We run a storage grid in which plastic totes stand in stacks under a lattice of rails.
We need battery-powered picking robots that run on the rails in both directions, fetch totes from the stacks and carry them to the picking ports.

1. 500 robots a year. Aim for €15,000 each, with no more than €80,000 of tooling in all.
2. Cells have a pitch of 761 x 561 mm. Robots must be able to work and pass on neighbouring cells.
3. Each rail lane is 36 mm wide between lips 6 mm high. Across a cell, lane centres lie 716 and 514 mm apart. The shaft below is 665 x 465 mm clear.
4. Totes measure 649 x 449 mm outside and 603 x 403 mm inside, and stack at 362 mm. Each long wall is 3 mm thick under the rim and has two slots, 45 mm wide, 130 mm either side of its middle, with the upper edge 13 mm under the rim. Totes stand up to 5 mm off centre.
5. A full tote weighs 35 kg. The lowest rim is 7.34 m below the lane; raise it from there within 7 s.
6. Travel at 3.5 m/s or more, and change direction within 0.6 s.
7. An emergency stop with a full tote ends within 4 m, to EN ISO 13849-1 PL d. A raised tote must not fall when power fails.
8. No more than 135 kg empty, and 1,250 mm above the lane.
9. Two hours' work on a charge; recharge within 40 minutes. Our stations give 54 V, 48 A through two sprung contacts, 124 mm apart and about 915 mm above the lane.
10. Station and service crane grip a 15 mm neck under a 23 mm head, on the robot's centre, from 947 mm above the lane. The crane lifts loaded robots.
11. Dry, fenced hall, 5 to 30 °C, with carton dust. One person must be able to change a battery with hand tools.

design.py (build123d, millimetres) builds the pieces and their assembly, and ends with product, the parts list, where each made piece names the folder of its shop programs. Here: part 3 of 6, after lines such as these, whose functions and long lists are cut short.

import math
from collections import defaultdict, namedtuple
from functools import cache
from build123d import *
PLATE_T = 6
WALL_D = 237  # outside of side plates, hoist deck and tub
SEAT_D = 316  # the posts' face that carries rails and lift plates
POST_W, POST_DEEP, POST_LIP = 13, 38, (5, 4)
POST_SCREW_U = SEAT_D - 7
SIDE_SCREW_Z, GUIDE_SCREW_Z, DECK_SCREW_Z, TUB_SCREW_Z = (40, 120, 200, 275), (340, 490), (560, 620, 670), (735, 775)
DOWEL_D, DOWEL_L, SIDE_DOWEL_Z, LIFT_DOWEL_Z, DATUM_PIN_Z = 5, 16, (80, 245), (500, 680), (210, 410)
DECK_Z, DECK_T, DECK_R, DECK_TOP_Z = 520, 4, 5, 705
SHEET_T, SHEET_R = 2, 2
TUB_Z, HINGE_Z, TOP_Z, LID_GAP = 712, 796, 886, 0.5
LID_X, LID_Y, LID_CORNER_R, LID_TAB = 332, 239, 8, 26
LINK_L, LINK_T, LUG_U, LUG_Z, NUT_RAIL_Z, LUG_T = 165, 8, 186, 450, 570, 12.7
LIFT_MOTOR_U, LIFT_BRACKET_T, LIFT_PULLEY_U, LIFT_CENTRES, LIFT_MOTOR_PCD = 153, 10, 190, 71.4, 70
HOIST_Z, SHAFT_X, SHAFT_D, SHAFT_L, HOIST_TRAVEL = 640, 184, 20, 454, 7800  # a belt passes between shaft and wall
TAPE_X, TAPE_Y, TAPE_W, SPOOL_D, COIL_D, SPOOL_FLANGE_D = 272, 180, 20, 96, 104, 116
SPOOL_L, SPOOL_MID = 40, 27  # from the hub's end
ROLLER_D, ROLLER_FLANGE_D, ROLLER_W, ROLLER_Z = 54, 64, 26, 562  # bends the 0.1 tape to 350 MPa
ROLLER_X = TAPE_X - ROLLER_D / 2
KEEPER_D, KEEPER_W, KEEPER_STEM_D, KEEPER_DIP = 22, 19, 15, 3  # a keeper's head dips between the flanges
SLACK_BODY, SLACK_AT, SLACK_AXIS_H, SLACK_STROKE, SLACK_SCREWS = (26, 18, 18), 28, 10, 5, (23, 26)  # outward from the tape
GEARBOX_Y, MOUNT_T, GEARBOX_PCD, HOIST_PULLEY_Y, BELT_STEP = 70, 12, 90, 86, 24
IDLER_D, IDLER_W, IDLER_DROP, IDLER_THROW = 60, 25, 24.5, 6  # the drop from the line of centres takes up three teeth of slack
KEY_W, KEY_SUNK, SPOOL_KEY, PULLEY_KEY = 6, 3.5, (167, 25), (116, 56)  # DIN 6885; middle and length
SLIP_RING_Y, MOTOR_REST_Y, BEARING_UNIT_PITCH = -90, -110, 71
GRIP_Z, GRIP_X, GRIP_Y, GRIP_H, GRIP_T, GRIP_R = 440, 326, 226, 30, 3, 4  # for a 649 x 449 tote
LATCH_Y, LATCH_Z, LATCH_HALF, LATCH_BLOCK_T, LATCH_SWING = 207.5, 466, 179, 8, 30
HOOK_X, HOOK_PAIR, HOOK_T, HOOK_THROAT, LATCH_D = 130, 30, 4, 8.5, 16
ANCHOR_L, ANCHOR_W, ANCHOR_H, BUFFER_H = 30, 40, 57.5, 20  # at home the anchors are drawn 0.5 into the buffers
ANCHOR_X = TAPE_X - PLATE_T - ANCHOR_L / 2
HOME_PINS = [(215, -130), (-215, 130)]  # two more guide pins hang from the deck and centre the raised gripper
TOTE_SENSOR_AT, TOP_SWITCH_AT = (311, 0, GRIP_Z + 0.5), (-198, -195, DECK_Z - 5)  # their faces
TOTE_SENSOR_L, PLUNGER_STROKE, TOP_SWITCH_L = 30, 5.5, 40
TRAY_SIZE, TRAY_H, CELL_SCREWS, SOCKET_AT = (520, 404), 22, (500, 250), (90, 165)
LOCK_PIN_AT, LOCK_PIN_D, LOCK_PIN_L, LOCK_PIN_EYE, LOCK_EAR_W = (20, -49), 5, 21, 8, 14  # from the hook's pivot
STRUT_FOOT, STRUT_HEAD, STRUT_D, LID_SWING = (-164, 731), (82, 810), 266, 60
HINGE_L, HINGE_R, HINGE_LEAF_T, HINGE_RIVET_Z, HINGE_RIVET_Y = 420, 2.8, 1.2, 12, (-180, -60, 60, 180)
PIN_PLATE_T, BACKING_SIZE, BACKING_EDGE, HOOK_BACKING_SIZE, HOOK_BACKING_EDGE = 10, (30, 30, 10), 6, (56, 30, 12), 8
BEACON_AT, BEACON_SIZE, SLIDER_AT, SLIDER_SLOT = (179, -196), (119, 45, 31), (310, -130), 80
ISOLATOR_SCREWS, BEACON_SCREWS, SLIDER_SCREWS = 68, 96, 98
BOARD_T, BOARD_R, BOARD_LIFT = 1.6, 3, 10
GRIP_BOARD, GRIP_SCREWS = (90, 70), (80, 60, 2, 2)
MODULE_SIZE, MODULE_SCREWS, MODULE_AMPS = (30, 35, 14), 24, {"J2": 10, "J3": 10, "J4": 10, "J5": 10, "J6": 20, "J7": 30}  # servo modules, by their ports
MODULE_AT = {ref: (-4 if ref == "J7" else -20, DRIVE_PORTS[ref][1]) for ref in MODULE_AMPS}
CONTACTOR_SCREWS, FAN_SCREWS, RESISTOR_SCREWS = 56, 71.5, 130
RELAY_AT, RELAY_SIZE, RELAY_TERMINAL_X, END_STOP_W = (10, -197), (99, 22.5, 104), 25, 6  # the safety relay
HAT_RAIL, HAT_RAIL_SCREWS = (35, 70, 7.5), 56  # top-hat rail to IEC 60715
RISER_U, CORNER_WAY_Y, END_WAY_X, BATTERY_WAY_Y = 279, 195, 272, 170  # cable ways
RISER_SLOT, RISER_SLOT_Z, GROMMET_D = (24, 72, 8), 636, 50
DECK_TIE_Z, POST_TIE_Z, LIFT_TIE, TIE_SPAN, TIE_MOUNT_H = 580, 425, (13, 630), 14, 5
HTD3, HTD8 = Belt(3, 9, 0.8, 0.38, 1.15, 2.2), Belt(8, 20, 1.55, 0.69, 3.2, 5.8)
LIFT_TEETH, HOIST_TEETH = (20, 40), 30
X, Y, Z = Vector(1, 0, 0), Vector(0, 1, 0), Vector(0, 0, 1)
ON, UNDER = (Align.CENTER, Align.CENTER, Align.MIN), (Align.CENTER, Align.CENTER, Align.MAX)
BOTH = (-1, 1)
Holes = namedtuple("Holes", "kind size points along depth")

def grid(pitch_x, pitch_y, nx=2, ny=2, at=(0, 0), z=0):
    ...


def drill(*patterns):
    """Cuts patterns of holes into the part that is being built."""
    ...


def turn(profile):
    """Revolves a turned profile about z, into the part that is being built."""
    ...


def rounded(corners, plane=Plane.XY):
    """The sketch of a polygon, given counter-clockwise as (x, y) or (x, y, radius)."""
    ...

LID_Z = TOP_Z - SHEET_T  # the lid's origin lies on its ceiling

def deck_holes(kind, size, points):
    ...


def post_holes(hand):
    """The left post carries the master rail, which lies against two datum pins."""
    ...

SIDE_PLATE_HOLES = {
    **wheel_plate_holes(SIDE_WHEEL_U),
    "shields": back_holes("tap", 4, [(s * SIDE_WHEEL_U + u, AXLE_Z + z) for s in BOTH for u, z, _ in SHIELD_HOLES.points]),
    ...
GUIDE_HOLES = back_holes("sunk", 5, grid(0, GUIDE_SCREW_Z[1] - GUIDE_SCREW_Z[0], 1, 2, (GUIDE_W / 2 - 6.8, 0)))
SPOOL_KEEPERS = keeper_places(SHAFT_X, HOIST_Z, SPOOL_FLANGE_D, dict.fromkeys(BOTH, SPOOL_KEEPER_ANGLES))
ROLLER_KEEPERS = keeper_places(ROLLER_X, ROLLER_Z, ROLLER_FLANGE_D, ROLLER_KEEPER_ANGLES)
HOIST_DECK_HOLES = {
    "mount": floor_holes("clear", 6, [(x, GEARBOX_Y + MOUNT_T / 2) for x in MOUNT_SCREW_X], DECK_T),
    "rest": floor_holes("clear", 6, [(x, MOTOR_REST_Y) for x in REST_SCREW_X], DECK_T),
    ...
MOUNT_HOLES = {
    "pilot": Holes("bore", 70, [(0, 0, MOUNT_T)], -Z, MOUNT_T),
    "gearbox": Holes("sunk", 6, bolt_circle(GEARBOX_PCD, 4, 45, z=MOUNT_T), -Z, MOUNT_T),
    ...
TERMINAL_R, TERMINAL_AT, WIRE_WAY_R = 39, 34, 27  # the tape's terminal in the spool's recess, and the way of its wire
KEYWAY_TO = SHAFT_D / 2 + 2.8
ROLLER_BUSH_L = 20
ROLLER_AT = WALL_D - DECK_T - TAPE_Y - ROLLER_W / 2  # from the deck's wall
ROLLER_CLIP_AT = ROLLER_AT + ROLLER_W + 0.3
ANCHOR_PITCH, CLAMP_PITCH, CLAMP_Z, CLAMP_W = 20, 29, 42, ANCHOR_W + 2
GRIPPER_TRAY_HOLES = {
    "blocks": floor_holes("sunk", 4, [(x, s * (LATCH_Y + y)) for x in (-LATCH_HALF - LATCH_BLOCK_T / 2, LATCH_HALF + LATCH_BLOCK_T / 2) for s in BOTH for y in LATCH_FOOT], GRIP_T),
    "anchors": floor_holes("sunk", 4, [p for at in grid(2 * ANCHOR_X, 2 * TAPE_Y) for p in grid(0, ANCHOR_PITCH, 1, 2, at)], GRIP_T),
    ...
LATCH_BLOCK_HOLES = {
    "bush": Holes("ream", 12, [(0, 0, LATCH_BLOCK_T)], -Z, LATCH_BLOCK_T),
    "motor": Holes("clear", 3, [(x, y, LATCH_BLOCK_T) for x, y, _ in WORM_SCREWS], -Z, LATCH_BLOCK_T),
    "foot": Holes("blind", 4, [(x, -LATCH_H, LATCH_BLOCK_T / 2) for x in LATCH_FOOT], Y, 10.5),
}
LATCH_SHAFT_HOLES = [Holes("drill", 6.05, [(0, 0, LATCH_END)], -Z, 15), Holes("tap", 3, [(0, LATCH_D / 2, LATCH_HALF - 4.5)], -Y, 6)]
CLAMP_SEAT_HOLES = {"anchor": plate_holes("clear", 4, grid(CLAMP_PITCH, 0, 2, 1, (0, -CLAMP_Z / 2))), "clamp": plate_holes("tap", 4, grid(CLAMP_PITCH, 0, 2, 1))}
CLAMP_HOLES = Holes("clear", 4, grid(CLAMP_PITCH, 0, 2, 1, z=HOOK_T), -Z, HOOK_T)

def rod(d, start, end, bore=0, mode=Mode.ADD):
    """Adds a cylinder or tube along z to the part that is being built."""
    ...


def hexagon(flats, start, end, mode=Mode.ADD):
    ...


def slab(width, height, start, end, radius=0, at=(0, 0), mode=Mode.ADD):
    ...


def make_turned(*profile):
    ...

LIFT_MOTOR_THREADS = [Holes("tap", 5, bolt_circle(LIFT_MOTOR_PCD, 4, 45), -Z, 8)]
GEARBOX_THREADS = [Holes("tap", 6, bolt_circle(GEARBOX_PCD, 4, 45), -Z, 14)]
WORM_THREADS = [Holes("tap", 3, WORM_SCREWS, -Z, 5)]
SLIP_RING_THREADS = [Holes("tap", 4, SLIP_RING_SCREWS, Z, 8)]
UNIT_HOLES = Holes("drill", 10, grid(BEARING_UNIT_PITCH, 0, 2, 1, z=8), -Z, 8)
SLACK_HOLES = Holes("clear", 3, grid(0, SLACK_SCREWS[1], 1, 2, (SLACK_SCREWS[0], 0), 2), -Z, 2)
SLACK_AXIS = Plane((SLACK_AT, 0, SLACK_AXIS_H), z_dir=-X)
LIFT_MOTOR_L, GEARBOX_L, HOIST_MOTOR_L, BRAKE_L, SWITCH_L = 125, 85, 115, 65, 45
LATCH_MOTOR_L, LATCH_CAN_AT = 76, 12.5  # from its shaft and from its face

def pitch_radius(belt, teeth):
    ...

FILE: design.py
def make_pulley(belt, teeth, bore, hub_d, hub_l, face, screw):
    """The hub's end lies on z = 0, its set screw along y and its keyway, if the bore has one, along x."""
    r = pitch_radius(belt, teeth) - belt.land
    with BuildPart() as pulley:
        with BuildSketch(Plane.XY.offset(hub_l + 1.5)):
            Circle(r)
            with PolarLocations(r - belt.depth + belt.groove / 2 - 0.2, teeth, 90):
                Circle(belt.groove / 2, mode=Mode.SUBTRACT)
        extrude(amount=face)
        for start in (hub_l, hub_l + 1.5 + face):
            rod(2 * r + belt.pitch + 1, start, start + 1.5)
        rod(hub_d, 0, hub_l)
        rod(bore, 0, hub_l + face + 3, mode=Mode.SUBTRACT)
        drill(Holes("tap", screw, [(0, hub_d / 2, hub_l / 2)], -Y, hub_d / 2))
        if bore == SHAFT_D:
            slab(KEYWAY_TO, KEY_W, 0, hub_l + face + 3, at=(KEYWAY_TO / 2, 0), mode=Mode.SUBTRACT)
    return pulley.part


LIFT_PINION, LIFT_WHEEL = (HTD3, LIFT_TEETH[0], 11, 20, 7, 11, 4), (HTD3, LIFT_TEETH[1], 10, 22, 7, 11, 4)
HOIST_PULLEY, TWIN_PULLEY = (HTD8, HOIST_TEETH, SHAFT_D, 44, 12, 22, 6), (HTD8, HOIST_TEETH, SHAFT_D, 44, 12, 22 + BELT_STEP, 6)


def toothed_belt(belt, loop, wrap):
    """loop: its clockwise outline at a distance from the pitch line; wrap: how far round the first pulley that starts."""
    line = loop(0)
    count = round(line.length / belt.pitch)
    tooth = [(-0.33, belt.land), (-0.12, belt.land + belt.depth), (0.12, belt.land + belt.depth), (0.33, belt.land)]
    first = -wrap / line.length  # a tooth lies on the line of centres
    corners = [((first + (k + part) / count) % 1, deep) for k in range(count) for part, deep in tooth]
    inside = [line @ at + (line % at).cross(Z) * deep for at, deep in corners]
    with BuildPart() as toothed:
        extrude(Face(loop(belt.back), [Wire.make_polygon(inside)]).moved(Pos(0, 0, -belt.width / 2)), belt.width, Z, clean=False)
    return toothed.part


def make_lift_belt():
    """Round the screw's pulley at the origin and the pinion on the x axis."""
    r2, r1 = (pitch_radius(HTD3, count) for count in LIFT_TEETH)
    lean = math.asin((r1 - r2) / LIFT_CENTRES)

    def loop(out):
        a, b = (Vector(x + (r + out) * math.sin(lean), (r + out) * math.cos(lean)) for x, r in ((0, r1), (LIFT_CENTRES, r2)))
        c, d = Vector(b.X, -b.Y), Vector(a.X, -a.Y)
        return Wire([Edge.make_line(a, b), Edge.make_three_point_arc(b, (LIFT_CENTRES + r2 + out, 0), c), Edge.make_line(c, d), Edge.make_three_point_arc(d, (-r1 - out, 0), a)])

    return toothed_belt(HTD3, loop, r1 * (math.pi / 2 + lean))


def make_hoist_belt():
    """Round the motor's pulley at the origin and a drum's on the x axis; the idler presses on the back of its slack side."""
    r, idler = pitch_radius(HTD8, HOIST_TEETH), Vector(SHAFT_X / 2, IDLER_DROP)
    bend = IDLER_D / 2 + HTD8.back
    lean = math.asin((r + bend) / idler.length) - math.atan2(idler.Y, idler.X)
    normal, line, arc = Vector(math.sin(lean), math.cos(lean)), Edge.make_line, Edge.make_three_point_arc

    def loop(out):
        a, b, f = normal * (r + out), idler - normal * (bend - out), -Y * (r + out)
        c, d, e = (Vector(SHAFT_X - at.X, at.Y) for at in (b, a, f))
        return Wire([line(a, b), arc(b, idler - Y * (bend - out), c), line(c, d), arc(d, (SHAFT_X + r + out, 0), e), line(e, f), arc(f, (-r - out, 0), a)])

    return toothed_belt(HTD8, loop, r * (math.pi / 2 + lean))


def make_idler_hub():
    """A pin spanner turns it about its bolt to tension the belt."""
    with BuildPart() as hub:
        rod(IDLER_D / 2, 0, IDLER_W)
        drill(Holes("drill", 8.4, [(IDLER_THROW, 0, 0)], Z, IDLER_W), Holes("drill", 3.5, grid(0, 16, 1, 2, (-IDLER_THROW, 0), IDLER_W), -Z, 5))
    return hub.part


def make_lift_motor():
    with BuildPart() as motor:
        slab(60, 60, -90, 0, 6)
        slab(56, 56, -LIFT_MOTOR_L, -90, 12)
        slab(16, 10, -116, -96, 2, at=(0, 31))
        rod(49.98, 0, 3)
        rod(11.1, -20, 3, mode=Mode.SUBTRACT)
        drill(*LIFT_MOTOR_THREADS)
    return motor.part


def make_hoist_gearbox():
    with BuildPart() as gearbox:
        slab(80, 80, -20, 0, 6)
        rod(78, -GEARBOX_L, -20)
        slab(80, 80, -GEARBOX_L, -60, 6)
        rod(69.98, 0, 5)
        rod(SHAFT_D + 0.1, -30, 5, mode=Mode.SUBTRACT)
        drill(*GEARBOX_THREADS)
    return gearbox.part


def make_hoist_motor():
    with BuildPart() as motor:
        slab(80, 80, -GEARBOX_L - 12, -GEARBOX_L, 6)
        slab(80, 80, -GEARBOX_L - HOIST_MOTOR_L, -GEARBOX_L, 18)
    return motor.part


def make_hoist_brake():
    """Spring-applied brake and multi-turn encoder on the motor's tail."""
    start = -GEARBOX_L - HOIST_MOTOR_L
    with BuildPart() as brake:
        rod(78, start - 40, start)
        rod(62, start - BRAKE_L, start)
        slab(30, 12, start - 32, start - 8, 3, at=(0, -40))
    return brake.part


def make_hoist_output():
    with BuildPart() as shaft:
        rod(SHAFT_D, -30, 77)
        with BuildSketch(Plane.YZ.offset(SHAFT_D / 2 - KEY_SUNK)):
            with Locations((0, PULLEY_KEY[0] - GEARBOX_Y)):
                SlotOverall(PULLEY_KEY[1], KEY_W, rotation=90)
        extrude(amount=KEY_W, mode=Mode.SUBTRACT)
    return shaft.part


def make_flange_unit():
    with BuildPart() as unit:
        extrude(rounded([(-58, 0, 11), (0, -33, 27), (58, 0, 11), (0, 33, 27)]), 8)
        rod(52, 0, 16)
        rod(28.1, 0, 16, mode=Mode.SUBTRACT)
        drill(UNIT_HOLES)
    return unit.part


def make_flange_unit_ring():
    with BuildPart() as ring:
        rod(28, 3, 25, SHAFT_D)
        drill(Holes("tap", 4, [(0, 14, 21)], -Y, 14))
    return ring.part


def make_tape_coil():
    """The tape as it lies on its spool, with the sleeved terminal pin of its inner end."""
    with BuildPart() as coil:
        rod(COIL_D, SPOOL_MID - TAPE_W / 2, SPOOL_MID + TAPE_W / 2, SPOOL_D)
        with Locations(Plane((0, TERMINAL_R, TERMINAL_AT), z_dir=Y)):
            Cylinder(1.9, 11, align=ON)
    return coil.part


def make_slip_ring():
    with BuildPart() as stator:
        rod(54, 0, 32, 30.1)
        drill(*SLIP_RING_THREADS)
    return stator.part


def make_slip_ring_rotor():
    with BuildPart() as rotor:
        rod(30, 1, 42, SHAFT_D)
        drill(Holes("tap", 4, [(0, 15, 37)], -Y, 15))
    return rotor.part


def make_slack_switch():
    """Its origin lies on the deck, in the tape."""
    with BuildPart() as switch:
        with Locations((SLACK_AT, 0)):
            Box(*SLACK_BODY, align=ON)
        slab(12, SLACK_SCREWS[1] + 8, 0, SLACK_HOLES.depth, 3, at=(SLACK_SCREWS[0], 0))
        with Locations(SLACK_AXIS):
            Cylinder(3.05, SLACK_BODY[0], align=ON, mode=Mode.SUBTRACT)
        drill(SLACK_HOLES)
    return switch.part


def make_slack_plunger():
    """A taut tape holds it in. Its roller is drawn as one with it"""
    reach = SLACK_AT - 5.6
    with BuildPart() as plunger:
        with Locations(SLACK_AXIS):
            Cylinder(3, reach, align=ON)
        with Locations(SLACK_AXIS.offset(reach).origin):
            Cylinder(4.5, 8, rotation=(90, 0, 0))
    return plunger.part


def make_latch_motor():
    with BuildPart() as motor:
        slab(46, 32, -21.5, 0, 3, at=(-8, 0))
        with Locations(Plane((-31, 0, -LATCH_CAN_AT), z_dir=-X)):
            Cylinder(12.2, LATCH_MOTOR_L - 31, align=ON)
        rod(9, 0, 1)
        rod(6.1, -15, 1, mode=Mode.SUBTRACT)
        drill(*WORM_THREADS)
    return motor.part


def make_tote_sensor():
    return make_turned((4.1, 0), (8, 0), (8, TOTE_SENSOR_L), (0, TOTE_SENSOR_L), (0, 10 + PLUNGER_STROKE), (4.1, 10 + PLUNGER_STROKE))


def make_tote_plunger():
    """The tote's rim presses it in, and keeps it in while the tote hangs on the hooks."""
    return make_turned((0, -PLUNGER_STROKE), (4, -PLUNGER_STROKE, 1), (4, 10), (0, 10))


def make_flatted_shaft(d, start, end, side):
    with BuildPart() as shaft:
        rod(d, start, end)
        slab(d, 1, 4, end, at=(0, side * d / 2), mode=Mode.SUBTRACT)
    return shaft.part


# ---------------------------------------------------------------- bought units: supply

CELL_D, CELL_L, CELL_PITCH, CELL_COUNT, CELLS_H = 26, 65, (30, 70), (15, 4), 28
CELL_THREADS = [Holes("tap", 5, grid(CELL_SCREWS[0] - 20, CELL_SCREWS[1], at=(0, -20)), Z, 12)]
CONTACTOR_HOLES = Holes("clear", 4, grid(CONTACTOR_SCREWS, 0, 2, 1, z=4), -Z, 4)
FAN_HOLES = Holes("clear", 4, grid(FAN_SCREWS, FAN_SCREWS, z=25), -Z, 25)
RESISTOR_HOLES = Holes("clear", 4, grid(RESISTOR_SCREWS, 0, 2, 1, z=3), -Z, 3)
MODULE_THREADS = [Holes("tap", 3, grid(0, MODULE_SCREWS, 1, 2), Z, 5)]
HAT_RAIL_HOLES = Holes("clear", 4, grid(0, HAT_RAIL_SCREWS, 1, 2, z=1), -Z, 1)


def make_battery_cells():
    with BuildPart() as cells:
        with Locations(*grid(*CELL_PITCH, *CELL_COUNT, (0, -20), CELLS_H / 2)):
            Cylinder(CELL_D / 2, CELL_L, rotation=(90, 0, 0))
    return cells.part


def make_cell_holder():
    with BuildPart() as holder:
        with BuildSketch():
            with Locations((0, -20)):
                RectangleRounded(CELL_SCREWS[0], CELL_PITCH[1] * CELL_COUNT[1] + 10, 6)
                with GridLocations(0, CELL_PITCH[1], 1, CELL_COUNT[1]):
                    Rectangle(CELL_PITCH[0] * CELL_COUNT[0] + 6, CELL_L, mode=Mode.SUBTRACT)
        extrude(amount=CELLS_H)
        drill(*CELL_THREADS)
    return holder.part


def make_battery_manager():
    with BuildPart() as manager:
        slab(260, 62, 0, 18, 3, at=(0, 156))
        slab(22, 14, -8, 0, at=SOCKET_AT)
        slab(18.4, 10, -8, 1, at=SOCKET_AT, mode=Mode.SUBTRACT)
    return manager.part


def make_contactor():
    with BuildPart() as contactor:
        slab(CONTACTOR_SCREWS + 12, 30, 0, 4, 6)
        slab(42, 46, 0, 34, 4)
        slab(42, 30, 34, 52, 3)
        drill(CONTACTOR_HOLES, Holes("drill", 7, grid(20, 0, 2, 1, z=52), -Z, 4))
    return contactor.part


def make_servo_module():
    """Its base lies on z = 0; its pins, which go up through the drive board, are left off"""
    with BuildPart() as module:
        slab(*MODULE_SIZE[:2], 0, MODULE_SIZE[2], 1.5)
        drill(*MODULE_THREADS)
    return module.part


def make_hat_rail():
    width, length, height = HAT_RAIL
    right = [(13.5, 0), (13.5, height - 1), (width / 2, height - 1), (width / 2, height), (12.5, height), (12.5, 1)]
    with BuildPart() as rail:
        extrude(rounded(right + [(-x, z) for x, z in reversed(right)], Plane.XZ), length / 2, both=True)
        drill(HAT_RAIL_HOLES)
    return rail.part


def rail_housing(length, width, height):
    """Adds a housing whose foot hooks under both lips of the top-hat rail."""
    rail_w, _, rail_h = HAT_RAIL
    slab(length, width, rail_h - 4, rail_h - 4 + height)
    slab(rail_w, width, rail_h - 1, rail_h, mode=Mode.SUBTRACT)
    slab(rail_w - 4, width, 0, rail_h, mode=Mode.SUBTRACT)


def make_safety_relay():
    with BuildPart() as relay:
        rail_housing(*RELAY_SIZE)
        chamfer(relay.edges().filter_by(Axis.Y).group_by(Axis.Z)[-1], 5)
    return relay.part


def make_rail_end_stop():
    with BuildPart() as stop:
        rail_housing(46, END_STOP_W, 32)
    return stop.part


def make_fan():
    with BuildPart() as fan:
        slab(80, 80, 0, 25, 4)
        rod(76, 0, 25, 35, Mode.SUBTRACT)
        slab(78, 4, 0, 3)
        slab(4, 78, 0, 3)
        with Locations((0, 0, 14)), PolarLocations(25, 7):
            Box(21, 20, 1.2, rotation=(45, 0, 0))
        drill(FAN_HOLES)
    return fan.part

def make_braking_resistor():
    with BuildPart() as resistor:
        slab(RESISTOR_SCREWS + 14, 40, 0, 3, 2)
        slab(RESISTOR_SCREWS - 16, 40, 3, 20)
        drill(RESISTOR_HOLES)
    return resistor.part


# ---------------------------------------------------------------- bought units on the lid

HINGE_X = -LID_X - HINGE_R
STRUT_L = math.dist(STRUT_FOOT, STRUT_HEAD)
STRUT_OPEN = (Vector(STRUT_HEAD) - Vector(HINGE_X, HINGE_Z)).rotate(Axis.Z, LID_SWING) + Vector(HINGE_X, HINGE_Z)
STRUT_STROKE = (STRUT_OPEN - Vector(STRUT_FOOT)).length - STRUT_L
STRUT_TUBE = (24, 232)
ISOLATOR_HOLES = Holes("clear", 4, grid(ISOLATOR_SCREWS, ISOLATOR_SCREWS, z=10), -Z, 10)
BEACON_THREADS = [Holes("tap", 4, grid(BEACON_SCREWS, 0, 2, 1), Z, 8)]
SLIDER_THREADS = [Holes("tap", 4, grid(0, SLIDER_SCREWS, 1, 2, z=-SHEET_T), -Z, 8)]
SLIDER_KNOB_Y = 34


def hinge_leaf(side):
    """The pin lies along y, at the height of the knuckles' radius; the fixed leaf (side -1) holds it."""
    knuckle = 20
    with BuildPart() as leaf:
        slab(17, HINGE_L, 0, HINGE_LEAF_T, at=(side * 11.5, 0))
        with Locations(*grid(0, 2 * knuckle, 1, (HINGE_L // knuckle - side) // 2)):
            with Locations((side * 2, 0)):
                Box(4, knuckle - 0.4, HINGE_LEAF_T, align=ON)
            with Locations((0, 0, HINGE_R)):
                Cylinder(HINGE_R - 0.05, knuckle - 0.4, rotation=(90, 0, 0))
        with Locations((0, 0, HINGE_R)):
            Cylinder(1.5 if side < 0 else 1.55, HINGE_L - 0.4, rotation=(90, 0, 0), mode=Mode.ADD if side < 0 else Mode.SUBTRACT)
        drill(Holes("drill", 4.2, [(side * HINGE_RIVET_Z, y, 0) for y in HINGE_RIVET_Y], Z, HINGE_LEAF_T))
    return leaf.part


def make_fixed_hinge_leaf():
    return hinge_leaf(-1)


def make_moving_hinge_leaf():
    return hinge_leaf(1)


def ball_socket(at, shank):
    """Adds a gas spring's end fitting on the z axis; its mouth looks along -x."""
    rod(10, *sorted((at, at + shank)))
    with Locations((0, 0, at)):
        Sphere(7.5)
        with Locations((4, 0, 0)):
            Cylinder(4.05, 12, rotation=(0, 90, 0), align=UNDER, mode=Mode.SUBTRACT)


def make_gas_spring_tube():
    start, end = STRUT_TUBE
    return make_turned((0, start), (18, start, 2), (18, end, 1.5), (8.1, end), (8.1, end - 6), (15.1, end - 6), (15.1, start + 4), (0, start + 4))


def make_gas_spring_socket():
    with BuildPart() as socket:
        ball_socket(0, STRUT_TUBE[0])
    return socket.part


def make_gas_spring_rod():
    piston = STRUT_TUBE[1] - 6 - STRUT_STROKE
    with BuildPart() as piston_rod:
        rod(15, piston - 6, piston)
        rod(8, piston, STRUT_L - 10)
        ball_socket(STRUT_L, -18)
    return piston_rod.part


def make_ball_stud(rise):
    with BuildPart() as stud:
        turn([(0, -10), (6, -10), (6, rise - 4), (8, rise - 3), (8, rise + 4, 1.5), (0, rise + 4)])
        hexagon(10, 0, rise - 9)
    return stud.part


def make_pull_ring():
    """A screwed pin with its ring hanging down."""
    with BuildPart() as pin:
        rod(6, -10, 0)
        hexagon(10, 0, 5)
        rod(6, 5, 13)
        with Locations((0, -17, 9)):
            Torus(17.5, 1.2)
    return pin.part


def make_lock_pin(ring):
    """Its sprung ball, which stands out behind the tub's wall, is drawn pressed in"""
    with BuildPart() as pin:
        turn([(0, -LOCK_PIN_L), (LOCK_PIN_D, -LOCK_PIN_L, 0.8), (LOCK_PIN_D, 0), (8, 0), (8, 2), (6, 2), (6, LOCK_PIN_EYE + 3, 0.8), (0, LOCK_PIN_EYE + 3)])
        if ring:
            with Locations((0, -17, LOCK_PIN_EYE)):
                Torus(17.5, 1.2)
    return pin.part


def make_lid_knob():
    return make_turned((0, -8), (4, -8), (4, 0), (11, 0), (11, 3), (7, 4), (7, 6), (9, 7), (9, 11, 1.5), (0, 11))


def make_contact_block():
    with BuildPart() as block:
        rod(29, -14, -SHEET_T, 22)
        slab(30, 34, -44, -14, 2)
    return block.part


def make_lamp_dome():
    with BuildPart() as dome:
        with BuildSketch(Plane.XZ):
            add(rounded([(0, 16), (27, 16), (27, 54, 26), (0, 54)]))
        revolve(axis=Axis.Z)
    return dome.part


def make_paddle_aerial(height):
    with BuildPart() as aerial:
        turn([(0, -12), (6.35, -12), (6.35, 0), (11, 0), (11, 26), (12, 26), (12, 58), (8, 64), (0, 64)])
        extrude(rounded([(-4, 54), (4, 54), (8.5, 70, 10), (8, height, 6), (-8, height, 6), (-8.5, 70, 10)], Plane.XZ), 3.5, both=True)
        with Locations((0, 0, 44)):
            Cylinder(3, 15, rotation=(0, 90, 0))
    return aerial.part


def make_isolator():
    with BuildPart() as isolator:
        slab(88, 88, 0, 10, 8)
        chamfer(isolator.edges().group_by(Axis.Z)[-1], 2)
        rod(46, -48, 22)
        for y, half in ((-9, 26), (9, 34)):  # the handle, and its lock-out hasp
            extrude(rounded([(-26, 18), (half, 18), (half, 42, 4), (0, 48, 20), (-26, 42, 4)], Plane.XZ.offset(-y)), 9, both=True)
        drill(ISOLATOR_HOLES, Holes("drill", 9, [(-14, -20, 29)], Y, 40), Holes("drill", 5, [(29, -20, 27)], Y, 40))
    return isolator.part


def make_beacon_receiver():
    with BuildPart() as beacon:
        Box(*BEACON_SIZE, align=ON)
        fillet(beacon.edges().filter_by(Axis.Z) + beacon.edges().group_by(Axis.Z)[-1], 1.5)
        drill(*BEACON_THREADS)
    return beacon.part


def make_mode_switch():
    with BuildPart() as switch:
        slab(16, SLIDER_SCREWS + 12, -16, -SHEET_T, 2)
        slab(3, 3, -SHEET_T, 14, at=(0, SLIDER_KNOB_Y))
        drill(*SLIDER_THREADS)
    return switch.part


def make_mode_knob():
    with BuildPart() as knob:
        slab(8, 8, 9, 18, 2, at=(0, SLIDER_KNOB_Y))
        slab(3, 3, 9, 14, at=(0, SLIDER_KNOB_Y), mode=Mode.SUBTRACT)
    return knob.part


# ---------------------------------------------------------------- where each copy sits, and the order in which it goes on

# Every thread in metal takes medium thread locker, which also seals the wheel caps' screws; screws into plastic go in dry.

PLACES, BODIES, JOINS = defaultdict(list), defaultdict(list, frame=[]), []
JOINTS, COUPLES, LOOPS, STOPS, DRIVES = [], [], [], [], []
WIDE = {"front": Location(Plane.XZ), "rear": Rot(0, 0, 180) * Location(Plane.XZ)}
NARROW = {"right": Location(Plane.YZ), "left": Rot(0, 0, 180) * Location(Plane.YZ)}
WORLD, OVER = Location(), Rot(180, 0, 0)


def point(place, *at):
    return [round(v, 3) for v in (place * Pos(*at)).position]


def heading(place, way):
    return [round(v, 6) for v in (place * Pos(way)).position - place.position]


def frame(at, x_dir, z_dir):
    return Location(Plane(at, x_dir, z_dir))


class Bench:
    """The steps that build one sub-assembly. Ways are given in the coordinates of what is put."""

    def __init__(self, name, body="frame"):
        self.name, self.body, self.steps = name, body, []

    def copy(self, piece, place, body=None):
        PLACES[piece].append(place)
        name = f"{piece}-{len(PLACES[piece])}"
        BODIES[body or self.body].append(name)
        return name

    def step(self, copies, place, way=Z, travel=60):
        self.steps.append({"put": copies, "from": heading(place, way), "travel": travel} if self.steps else {"put": copies})
        return copies

    def put(self, piece, place, way=Z, travel=60, body=None, **joins):
        (name,) = self.step([self.copy(piece, place, body)], place, way, travel)
        JOINS.extend([name, other, kind] for kind, other in joins.items())
        return name

    def unit(self, parts, place, way=Z, travel=60):
        """The parts of one bought unit, as piece: body."""
        return self.step([self.copy(piece, place, body) for piece, body in parts.items()], place, way, travel)

    def fasten(self, piece, place, holes, above=0, body=None, travel=40, **joins):
        """One screw, pin or standoff in each hole of a pattern."""
        places = [place * Location(Plane(at, z_dir=-holes.along)) * Pos(0, 0, above) for at in holes.points]
        names = self.step([self.copy(piece, at, body) for at in places], place, -holes.along, travel)
        JOINS.extend([name, other, kind] for name in names for kind, other in joins.items())
        return names

    def lay(self, piece, place, how, body=None, **joins):
        name = self.copy(piece, place, body)
        self.steps.append({"put": [name], "in_place": how})
        JOINS.extend([name, other, kind] for kind, other in joins.items())
        return name

    def take(self, bench, place, way=Z, travel=60):
        self.steps.append({"group": bench.name, "steps": bench.steps})
        self.step([f"@{bench.name}"], place, way, travel)

    def by_path(self, place, *moves):
        """The last step goes by several straight moves, given from its place outward."""
        self.steps[-1] = {"put": self.steps[-1]["put"], "path": [heading(place, move) for move in moves]}

    def set_screw(self, piece, place, z, top, body=None):
        """A set screw along y, its top that far from the axis."""
        return self.put(piece, place * frame((0, top, z), X, Y), Z, 25, body)

    def clinch(self, place, holes, sheet):
        """Nuts on the far side of a sheet."""
        self.fasten("Clinch nut", place, behind(holes), travel=15, press=sheet)

    def back(self, piece, at, side, d, toward, sheet):
        """A backing plate inside the wall whose outside lies at y = side * d, bonded so that it doesn't turn."""
        self.put(piece, frame((at[0], side * (d - SHEET_T), at[1]), toward, Y * -side), travel=15, glue=sheet)

    def stick(self, mounts, sheet):
        for place in mounts:
            self.put("Tie mount", place, travel=20, glue=sheet)

    def board(self, piece, place, screws, sheet, modules=()):
        """A board on clinch standoffs; place lies on the far face of the sheet. Servo modules stand between the two."""
        standoff, lift = ("Tall clinch standoff", SHEET_T + MODULE_SIZE[2]) if modules else ("Clinch standoff", BOARD_LIFT)
        posts = self.step([self.copy(standoff, place * Pos(at)) for at in grid(*screws)], place, -Z, 20)
        JOINS.extend([post, sheet, "press"] for post in posts)
        if modules:
            loaded = Bench(f"{piece.lower()} unit {len(PLACES[piece]) + 1}")
            bare = loaded.put(piece, place * Pos(0, 0, lift))
            for ref in modules:  # soldered while they are screwed to a flat jig
                loaded.put(f"Servo module {MODULE_AMPS[ref]} A", place * Pos(*MODULE_AT[ref], SHEET_T), -Z, 20, solder=bare)
            self.take(loaded, place, Z, 100)
        else:
            self.put(piece, place * Pos(0, 0, lift), Z, 100)
        self.fasten("Button screw M3x6", place, Holes("clear", 3, grid(*screws, z=lift + BOARD_T), -Z, BOARD_T))


def behind(holes):
    """The same holes, seen from their other end."""
    return holes._replace(points=[Vector(at) + holes.along * holes.depth for at in holes.points], along=-holes.along)


def some(holes, *which):
    return holes._replace(points=[holes.points[k] for k in which])


def joint(name, kind, on, place, way=Z, moves=None, **more):
    JOINTS.append({"name": name, "type": kind, "on": on, "moves": moves or name, "at": point(place, 0, 0, 0), "axis": heading(place, way), **more})


def tie_mounts(z, up, **places):
    """Each place: x, y and the way its bundle runs."""
    return {name: frame((x, y, z), along, up) for name, (x, y, along) in places.items()}


def post_mount(face, s):
    return face * frame((s * (SEAT_D - POST_W), POST_TIE_Z, WALL_D + 12), Y, X * -s)


# Cable tie mounts
DECK_MOUNTS = tie_mounts(DECK_Z + DECK_T, Z, right=(45, -TAPE_Y, -X), left=(-100, -TAPE_Y, -X), near=(150, -150, X), end1=(270, -150, X), far=(-190, -150, -X), end2=(-270, -150, -X))  # the same again, turned round, at the rear
TUB_MOUNTS = tie_mounts(TUB_Z + SHEET_T, Z, front=(-160, -200, -X), tub=(-268, -135, Y), lane=(-135, -218, -X), foot=(-298, -125, Y))
LID_MOUNTS = tie_mounts(LID_Z, -Z, lid=(-268, 5, Y), fork=(-200, -115, -Y), a=(-102, -110, -Y), c=(120, -160, X), d=(230, -135, X), e=(285, -20, Y), f=(285, 80, Y), head=(-272, -95, -Y), pads=(-150, -135, X))
PLATE_MOUNTS = tie_mounts(LID_Z - PIN_PLATE_T, -Z, b=(-15, -160, X), across=(10, -110, X))
GRIP_MOUNTS = tie_mounts(GRIP_Z + GRIP_T, Z, fork=(0, -70, -Y), feed1=(120, -93, X), feed2=(245, -93, X), return1=(-120, -93, -X), return2=(-245, -93, -X), rear=(125, 71, X), front=(-90, -71, -X), a=(115, -71, X), b=(255, -71, X))


def build_frame(robot):
    deck = Pos(0, 0, DECK_Z)
    robot.stick([Rot(0, 0, turn_round) * at for turn_round in (0, 180) for at in DECK_MOUNTS.values()], robot.put("Hoist deck", deck))
    for half in (Location(), Rot(0, 0, 180)):
        for piece, hand, side in (("Left post", 1, "rear"), ("Right post", -1, "front")):
            place, holes = half * Pos(SEAT_D, hand * WALL_D), post_holes(hand)
            post = robot.put(piece, place, Y * hand)
            for name, proud in (("side dowels", PLATE_T), ("lift dowels", PLATE_T), ("datum", DOWEL_L - POST_W)):
                if name in holes:
                    robot.fasten("Dowel 5x16", place, holes[name], proud - DOWEL_L, press=post)
            robot.fasten("Button screw M5x16", place, holes["head"])
            robot.stick([half * post_mount(WIDE[side], -hand)], post)
    for s in BOTH:
        robot.fasten("Button screw M5x16", deck, behind(HOIST_DECK_HOLES[f"posts {s}"]))  # tightened once the dowelled plates have squared the posts
        robot.fasten("Battery boss", deck, HOIST_DECK_HOLES[f"battery {s}"])
        robot.fasten("Button screw M4x12", deck, behind(HOIST_DECK_HOLES[f"battery {s}"]))
    for face in WIDE.values():
        inside = face * Pos(0, 0, WALL_D - PLATE_T)
        robot.put("Side plate", inside)
        robot.by_path(inside, Z * -10, Y * -320)
        robot.fasten("Sunk screw M5x16", inside, SIDE_PLATE_HOLES["posts"])
        robot.fasten("Battery boss", inside, behind(SIDE_PLATE_HOLES["battery"]))
        robot.fasten("Sunk screw M4x12", inside, SIDE_PLATE_HOLES["battery"])
        for s in BOTH:
            robot.put("Oblong grommet", face * Pos(s * RISER_U, RISER_SLOT_Z, WALL_D))
        for turn_over in (0, 180):
            place = inside * Pos(0, sum(GUIDE_SCREW_Z) / 2) * Rot(0, 0, turn_over) * Pos(POST_SCREW_U - GUIDE_HOLES.points[0][0], 0)
            robot.put("Cavity guide", place, X)
            robot.fasten("Sunk screw M5x16", place, GUIDE_HOLES)


def build_latch(gripper, name, half):
    """One latch shaft with its hooks, blocks and worm gear motor."""
    latch = Bench(f"{name} unit", "gripper")
    axis = half * frame((0, LATCH_Y, LATCH_Z), Y, X)
    shaft = latch.put("Latch shaft", axis, body=name)
    for x in (HOOK_X - HOOK_PAIR / 2, HOOK_X + HOOK_PAIR / 2):
        for s in BOTH:
            hook = latch.put("Tote hook", axis * Pos(0, 0, s * x - HOOK_T / 2), Z * s, 90, name, weld=shaft)  # TIG, in a jig
    for s in BOTH:
        bearing = Bench(f"{name} block {s + 2}", "gripper")
        block = bearing.put("Latch block", axis * Pos(0, 0, s * (LATCH_HALF + LATCH_BLOCK_T / 2) - LATCH_BLOCK_T / 2))
        bearing.put("Latch bush", axis * frame((0, 0, s * LATCH_HALF), X, Z * -s), press=block)
        if s > 0:
            motor = bearing.unit({"Latch motor": None, "Latch motor shaft": name}, axis * Pos(0, 0, LATCH_HALF + LATCH_BLOCK_T) * OVER, -Z)
            bearing.fasten("Button screw M3x12", axis * Pos(0, 0, LATCH_HALF), behind(LATCH_BLOCK_HOLES["motor"]))
        latch.take(bearing, axis, Z * s)
    latch.set_screw("Set screw M3x5", axis, LATCH_SHAFT_HOLES[1].points[0][2], LATCH_D / 2 - 0.5, name)
    gripper.take(latch, half)
    gripper.by_path(half, Y * -(HOOK_THROAT + 8), Z * 80)  # the toes pass their windows, then slide under the tray
    STOPS.append({"joint": name, "at": 0, "between": [hook, "Gripper tray-1"]})
    joint(name, "hinge", "gripper", axis, -Z, range=[0, LATCH_SWING])
    DRIVES.append({"joint": name, "by": motor, "rated": 1, "peak": 2.2, "speed": 105, "brake": True})


def build_gripper(robot):
    gripper, tray = Bench("gripper unit", "gripper"), Pos(0, 0, GRIP_Z)
    sheet = gripper.put("Gripper tray", tray)
    gripper.board("Gripper board", tray, GRIP_SCREWS, sheet)
    gripper.stick(GRIP_MOUNTS.values(), sheet)
    build_latch(gripper, "rear latch", Location())
    build_latch(gripper, "front latch", Rot(0, 0, 180))
    gripper.fasten("Sunk screw M4x12", tray, GRIPPER_TRAY_HOLES["blocks"])
    for k, (x, y, z) in enumerate(grid(2 * ANCHOR_X, 2 * TAPE_Y, z=GRIP_Z + GRIP_T)):
        place = Pos(x, y, z) * Rot(0, 0, 0 if x > 0 else 180)
        seat = place * frame((ANCHOR_L / 2, 0, CLAMP_Z), Y, X)
        clamp = seat * Pos(0, 0, PLATE_T)
        anchor = Bench(f"tape anchor {k + 1}", "gripper")
        anchor.put("Tape anchor", place)
        anchor.put("Clamp seat", seat)
        anchor.fasten("Button screw M4x16", seat, CLAMP_SEAT_HOLES["anchor"])
        gripper.take(anchor, place)
        gripper.put("Tape clamp", clamp, travel=30)
        gripper.fasten("Button screw M4x12", clamp, CLAMP_HOLES)
    gripper.fasten("Sunk screw M4x16", tray, GRIPPER_TRAY_HOLES["anchors"])
    gripper.fasten("Guide pin", tray, GRIPPER_TRAY_HOLES["pins"])
    gripper.fasten("Button screw M8x16", tray, behind(GRIPPER_TRAY_HOLES["pins"]))
    for at in HOME_PINS:
        gripper.put("Home socket", Pos(*at, GRIP_Z + GRIP_T))
    gripper.fasten("Sunk screw M4x16", tray, GRIPPER_TRAY_HOLES["sockets"])
    gripper.unit({"Tote sensor": None, "Tote plunger": "tote plunger"}, Pos(TOTE_SENSOR_AT))
    joint("tote plunger", "slide", "gripper", Pos(TOTE_SENSOR_AT), range=[0, PLUNGER_STROKE], holds_by="load")
    gripper.put("Sensor nut", Pos(*TOTE_SENSOR_AT[:2], GRIP_Z + GRIP_T))
    robot.take(gripper, tray, -Z, DECK_Z)


def build_drum(hoist, name, sense, pulley_y, twin):
    """One drum, in the hoist's jig: its endless belt goes on slack while the shaft's end is still bare."""
    x, belt_y = sense * SHAFT_X, pulley_y + 24.5
    drum, axis = Bench(f"{name} unit", name), frame((x, 0, HOIST_Z), -Z, Y)
    drum.put("Hoist shaft", axis)
    key = Pos(SHAFT_D / 2 - KEY_SUNK, 0) * frame((0, 0, 0), Z, X)
    drum.put("Pulley key", axis * Pos(0, 0, PULLEY_KEY[0]) * key)
    pulley = drum.put("Hoist pulley", axis * Pos(0, 0, pulley_y), Z, 160)
    drum.set_screw("Set screw M6x10", axis, pulley_y + 6, SHAFT_D / 2 + 10)
    drum.unit({"Slip ring": "frame", "Slip ring rotor": None}, slip_ring_place(sense), Z, 160)
    drum.set_screw("Set screw M4x5", slip_ring_place(sense), 37, SHAFT_D / 2 + 5)
    hoist.take(drum, axis, -X, 100)
    belt = hoist.lay("Hoist belt", frame((0, belt_y, HOIST_Z), X * sense, Y), "threaded")
    for s in BOTH:
        hoist.put("Spool key", axis * Pos(0, 0, s * SPOOL_KEY[0]) * key, body=name)
        place = frame((x, s * (TAPE_Y - SPOOL_MID), HOIST_Z), -Z, Y * s)
        spool = hoist.put("Tape spool", place, Z, 100, name)
        hoist.set_screw("Set screw M6x10", place, 7, SHAFT_D / 2 + 10, name)
        hoist.lay("Tape coil", place, "wound", name, linked=spool)
        place = frame((x, s * (WALL_D - DECK_T), HOIST_Z), X * s, Y * -s)
        hoist.put("Bearing nut plate", place * Pos(0, 0, UNIT_HOLES.depth), -Z)
        hoist.unit({"Flange unit": None, "Flange unit ring": name}, place, -Z)
        hoist.set_screw("Set screw M4x5", place, 21, SHAFT_D / 2 + 5, name)
    idler = frame((x / 2, belt_y - IDLER_W / 2, HOIST_Z - sense * IDLER_DROP), X * sense, Y)
    spacer = round(idler.position.Y - GEARBOX_Y - MOUNT_T)
    hoist.put(f"Idler spacer {spacer}", idler * Pos(IDLER_THROW, 0, -spacer), Z, 160)
    hoist.unit({"Idler hub": None, "Idler roller": f"{name} idler"}, idler, Z, 160)
    hoist.put(f"Cap screw M8x{IDLER_BOLTS[spacer]}", idler * Pos(IDLER_THROW, 0, IDLER_W), Z, 170)
    joint(name, "hinge", "frame", axis)
    joint(f"{name} idler", "hinge", "frame", idler * Pos(0, 0, IDLER_W / 2))
    COUPLES.append({"follows": name, "drive": "hoist", "between": [pulley, twin], "belt": belt})


def slip_ring_place(sense):
    return frame((sense * SHAFT_X, SLIP_RING_Y, HOIST_Z), X, -Y)


IDLER_BOLTS = {16: 55, 40: 80}  # by the spacer's length
HOIST_FEED = math.radians(SPOOL_D + COIL_D) / 4  # tape paid out for a degree at the coil's mean size; it varies 4% each way
HOIST_TURN = math.floor(HOIST_TRAVEL / HOIST_FEED)
FALL_X = TAPE_X + 0.6  # the middle of the hanging tape


def put_keepers(robot, places, axis_x, axis_z, flange_d):
    """Those over the axis drop in; the others slide in sideways, clear of the flanges."""
    for x, z in places:
        for s in BOTH:
            robot.put("Tape keeper", frame((x, s * (WALL_D - DECK_T), z), X, Y * -s))
            off = x - math.copysign(axis_x, x)
            aside = [] if z > axis_z + 1 else [X * (math.copysign((flange_d + KEEPER_D) / 2 + 2, off) - off), Y * -s * 5]
            robot.by_path(WORLD, *aside, Z * 200)


def build_hoist(robot):
    deck = Pos(0, 0, DECK_Z)
    robot.fasten("Hoist buffer", deck, HOIST_DECK_HOLES["buffers"])
    robot.fasten("Nut M6", deck, behind(HOIST_DECK_HOLES["buffers"]))
    robot.put("Motor rest", Pos(0, MOTOR_REST_Y, DECK_Z + DECK_T))
    robot.fasten("Button screw M6x16", deck, HOIST_DECK_HOLES["rest"])
    robot.put("Top switch", Pos(TOP_SWITCH_AT))  # sees the front latch motor 17 before home, and is clear of it with the buffers flat
    robot.put("Sensor nut", Pos(*TOP_SWITCH_AT[:2], DECK_Z) * OVER)
    robot.put("Sensor nut", Pos(*TOP_SWITCH_AT[:2], DECK_Z + DECK_T))
    robot.fasten("Guide pin", deck, HOIST_DECK_HOLES["home pins"])
    robot.fasten("Button screw M8x16", deck, behind(HOIST_DECK_HOLES["home pins"]))  # tightened with the gripper at home
    for k, (x, y, z) in enumerate(grid(2 * TAPE_X, 2 * TAPE_Y, z=DECK_Z + DECK_T)):
        name, place = f"slack plunger {k + 1}", Pos(x, y, z) * Rot(0, 0, 0 if x > 0 else 180)
        robot.unit({"Slack switch": None, "Slack plunger": name}, place, Z, 200)
        robot.fasten("Button screw M3x6", place, SLACK_HOLES)
        joint(name, "slide", "frame", place * Location(SLACK_AXIS), range=[0, SLACK_STROKE], holds_by="load")
    for k, (e, s) in enumerate((e, s) for e in BOTH for s in BOTH):
        name, place = f"tape roller {k + 1}", frame((e * ROLLER_X, s * (WALL_D - DECK_T), ROLLER_Z), X, Y * -s)
        guide = Bench(f"{name} unit")
        roller = guide.put("Tape roller", place * Pos(0, 0, ROLLER_AT), body=name)
        guide.put("Roller bush", place * Pos(0, 0, ROLLER_AT + ROLLER_W - ROLLER_BUSH_L), body=name, press=roller)
        pin = guide.put("Roller pin", place, -Z)
        guide.put("Small circlip", place * Pos(0, 0, ROLLER_CLIP_AT), snap=pin)
        robot.take(guide, deck, Z, 280)
        joint(name, "hinge", "frame", place * Pos(0, 0, ROLLER_AT + ROLLER_W / 2))
    for s in BOTH:
        robot.fasten("Button screw M8x16", deck, HOIST_DECK_HOLES[f"rollers {s}"])
    put_keepers(robot, ROLLER_KEEPERS, ROLLER_X, ROLLER_Z, ROLLER_FLANGE_D)
    drive, axis = Bench("hoist drive"), frame((0, GEARBOX_Y, HOIST_Z), -Z, Y)
    mount = frame((0, GEARBOX_Y, HOIST_Z), -X, Y)
    drive.put("Hoist motor mount", mount)
    gearbox, output, *_ = drive.unit({"Hoist gearbox": None, "Hoist output": "hoist", "Hoist motor": None, "Hoist brake": None}, axis, -Z, 100)
    drive.fasten("Sunk screw M6x25", mount, MOUNT_HOLES["gearbox"])
    drive.put("Pulley key", axis * frame((SHAFT_D / 2 - KEY_SUNK, 0, PULLEY_KEY[0] - GEARBOX_Y), Z, X), body="hoist")
    twin = drive.put("Twin pulley", axis * Pos(0, 0, HOIST_PULLEY_Y - GEARBOX_Y), Z, 80, "hoist")
    drive.set_screw("Set screw M6x10", axis, HOIST_PULLEY_Y - GEARBOX_Y + 6, SHAFT_D / 2 + 10, "hoist")
    joint("hoist", "hinge", "frame", axis, range=[0, HOIST_TURN])
    DRIVES.append({"joint": "hoist", "by": [gearbox, output], "rated": 23, "peak": 36, "speed": 1800, "brake": True})
    for name, s, y in (("right drum", 1, HOIST_PULLEY_Y), ("left drum", -1, HOIST_PULLEY_Y + BELT_STEP)):
        build_drum(drive, name, s, y, twin)
        bracket = Pos(s * SHAFT_X, SLIP_RING_Y, DECK_Z + DECK_T)
        robot.put("Slip ring bracket", bracket, Z, 280)
        robot.fasten("Button screw M4x8", bracket, deck_holes("clear", 4, grid(24, 0, 2, 1, (0, 16))))
    robot.take(drive, deck, Z, 280)
    robot.fasten("Button screw M6x16", deck, HOIST_DECK_HOLES["mount"])
    build_hangers(robot)
    put_keepers(robot, SPOOL_KEEPERS, SHAFT_X, HOIST_Z, SPOOL_FLANGE_D)
    for s in BOTH:
        robot.fasten("Sunk screw M4x16", deck, HOIST_DECK_HOLES[f"keepers {s}"])
        robot.fasten("Button screw M8x20", deck, HOIST_DECK_HOLES[f"bearings {s}"])
        robot.fasten("Button screw M4x8", slip_ring_place(s), SLIP_RING_THREADS[0], SHEET_T)
    joint("gripper", "cord", "frame", Pos(FALL_X, TAPE_Y, ROLLER_Z), -Z, range=[0, HOIST_TRAVEL])
    COUPLES.append({"follows": "gripper", "drive": "right drum", "ratio": HOIST_FEED, "drum": "Tape coil-2"})


def pinned(name, piece, place, body):
    """A lug or nut block with its link pin pressed in: the bench, and the copy."""
    bench = Bench(name, body)
    holder = bench.put(piece, place)
    bench.put("Link pin", place * Pos(0, 0, LUG_T), -Z, press=holder)
    return bench, holder
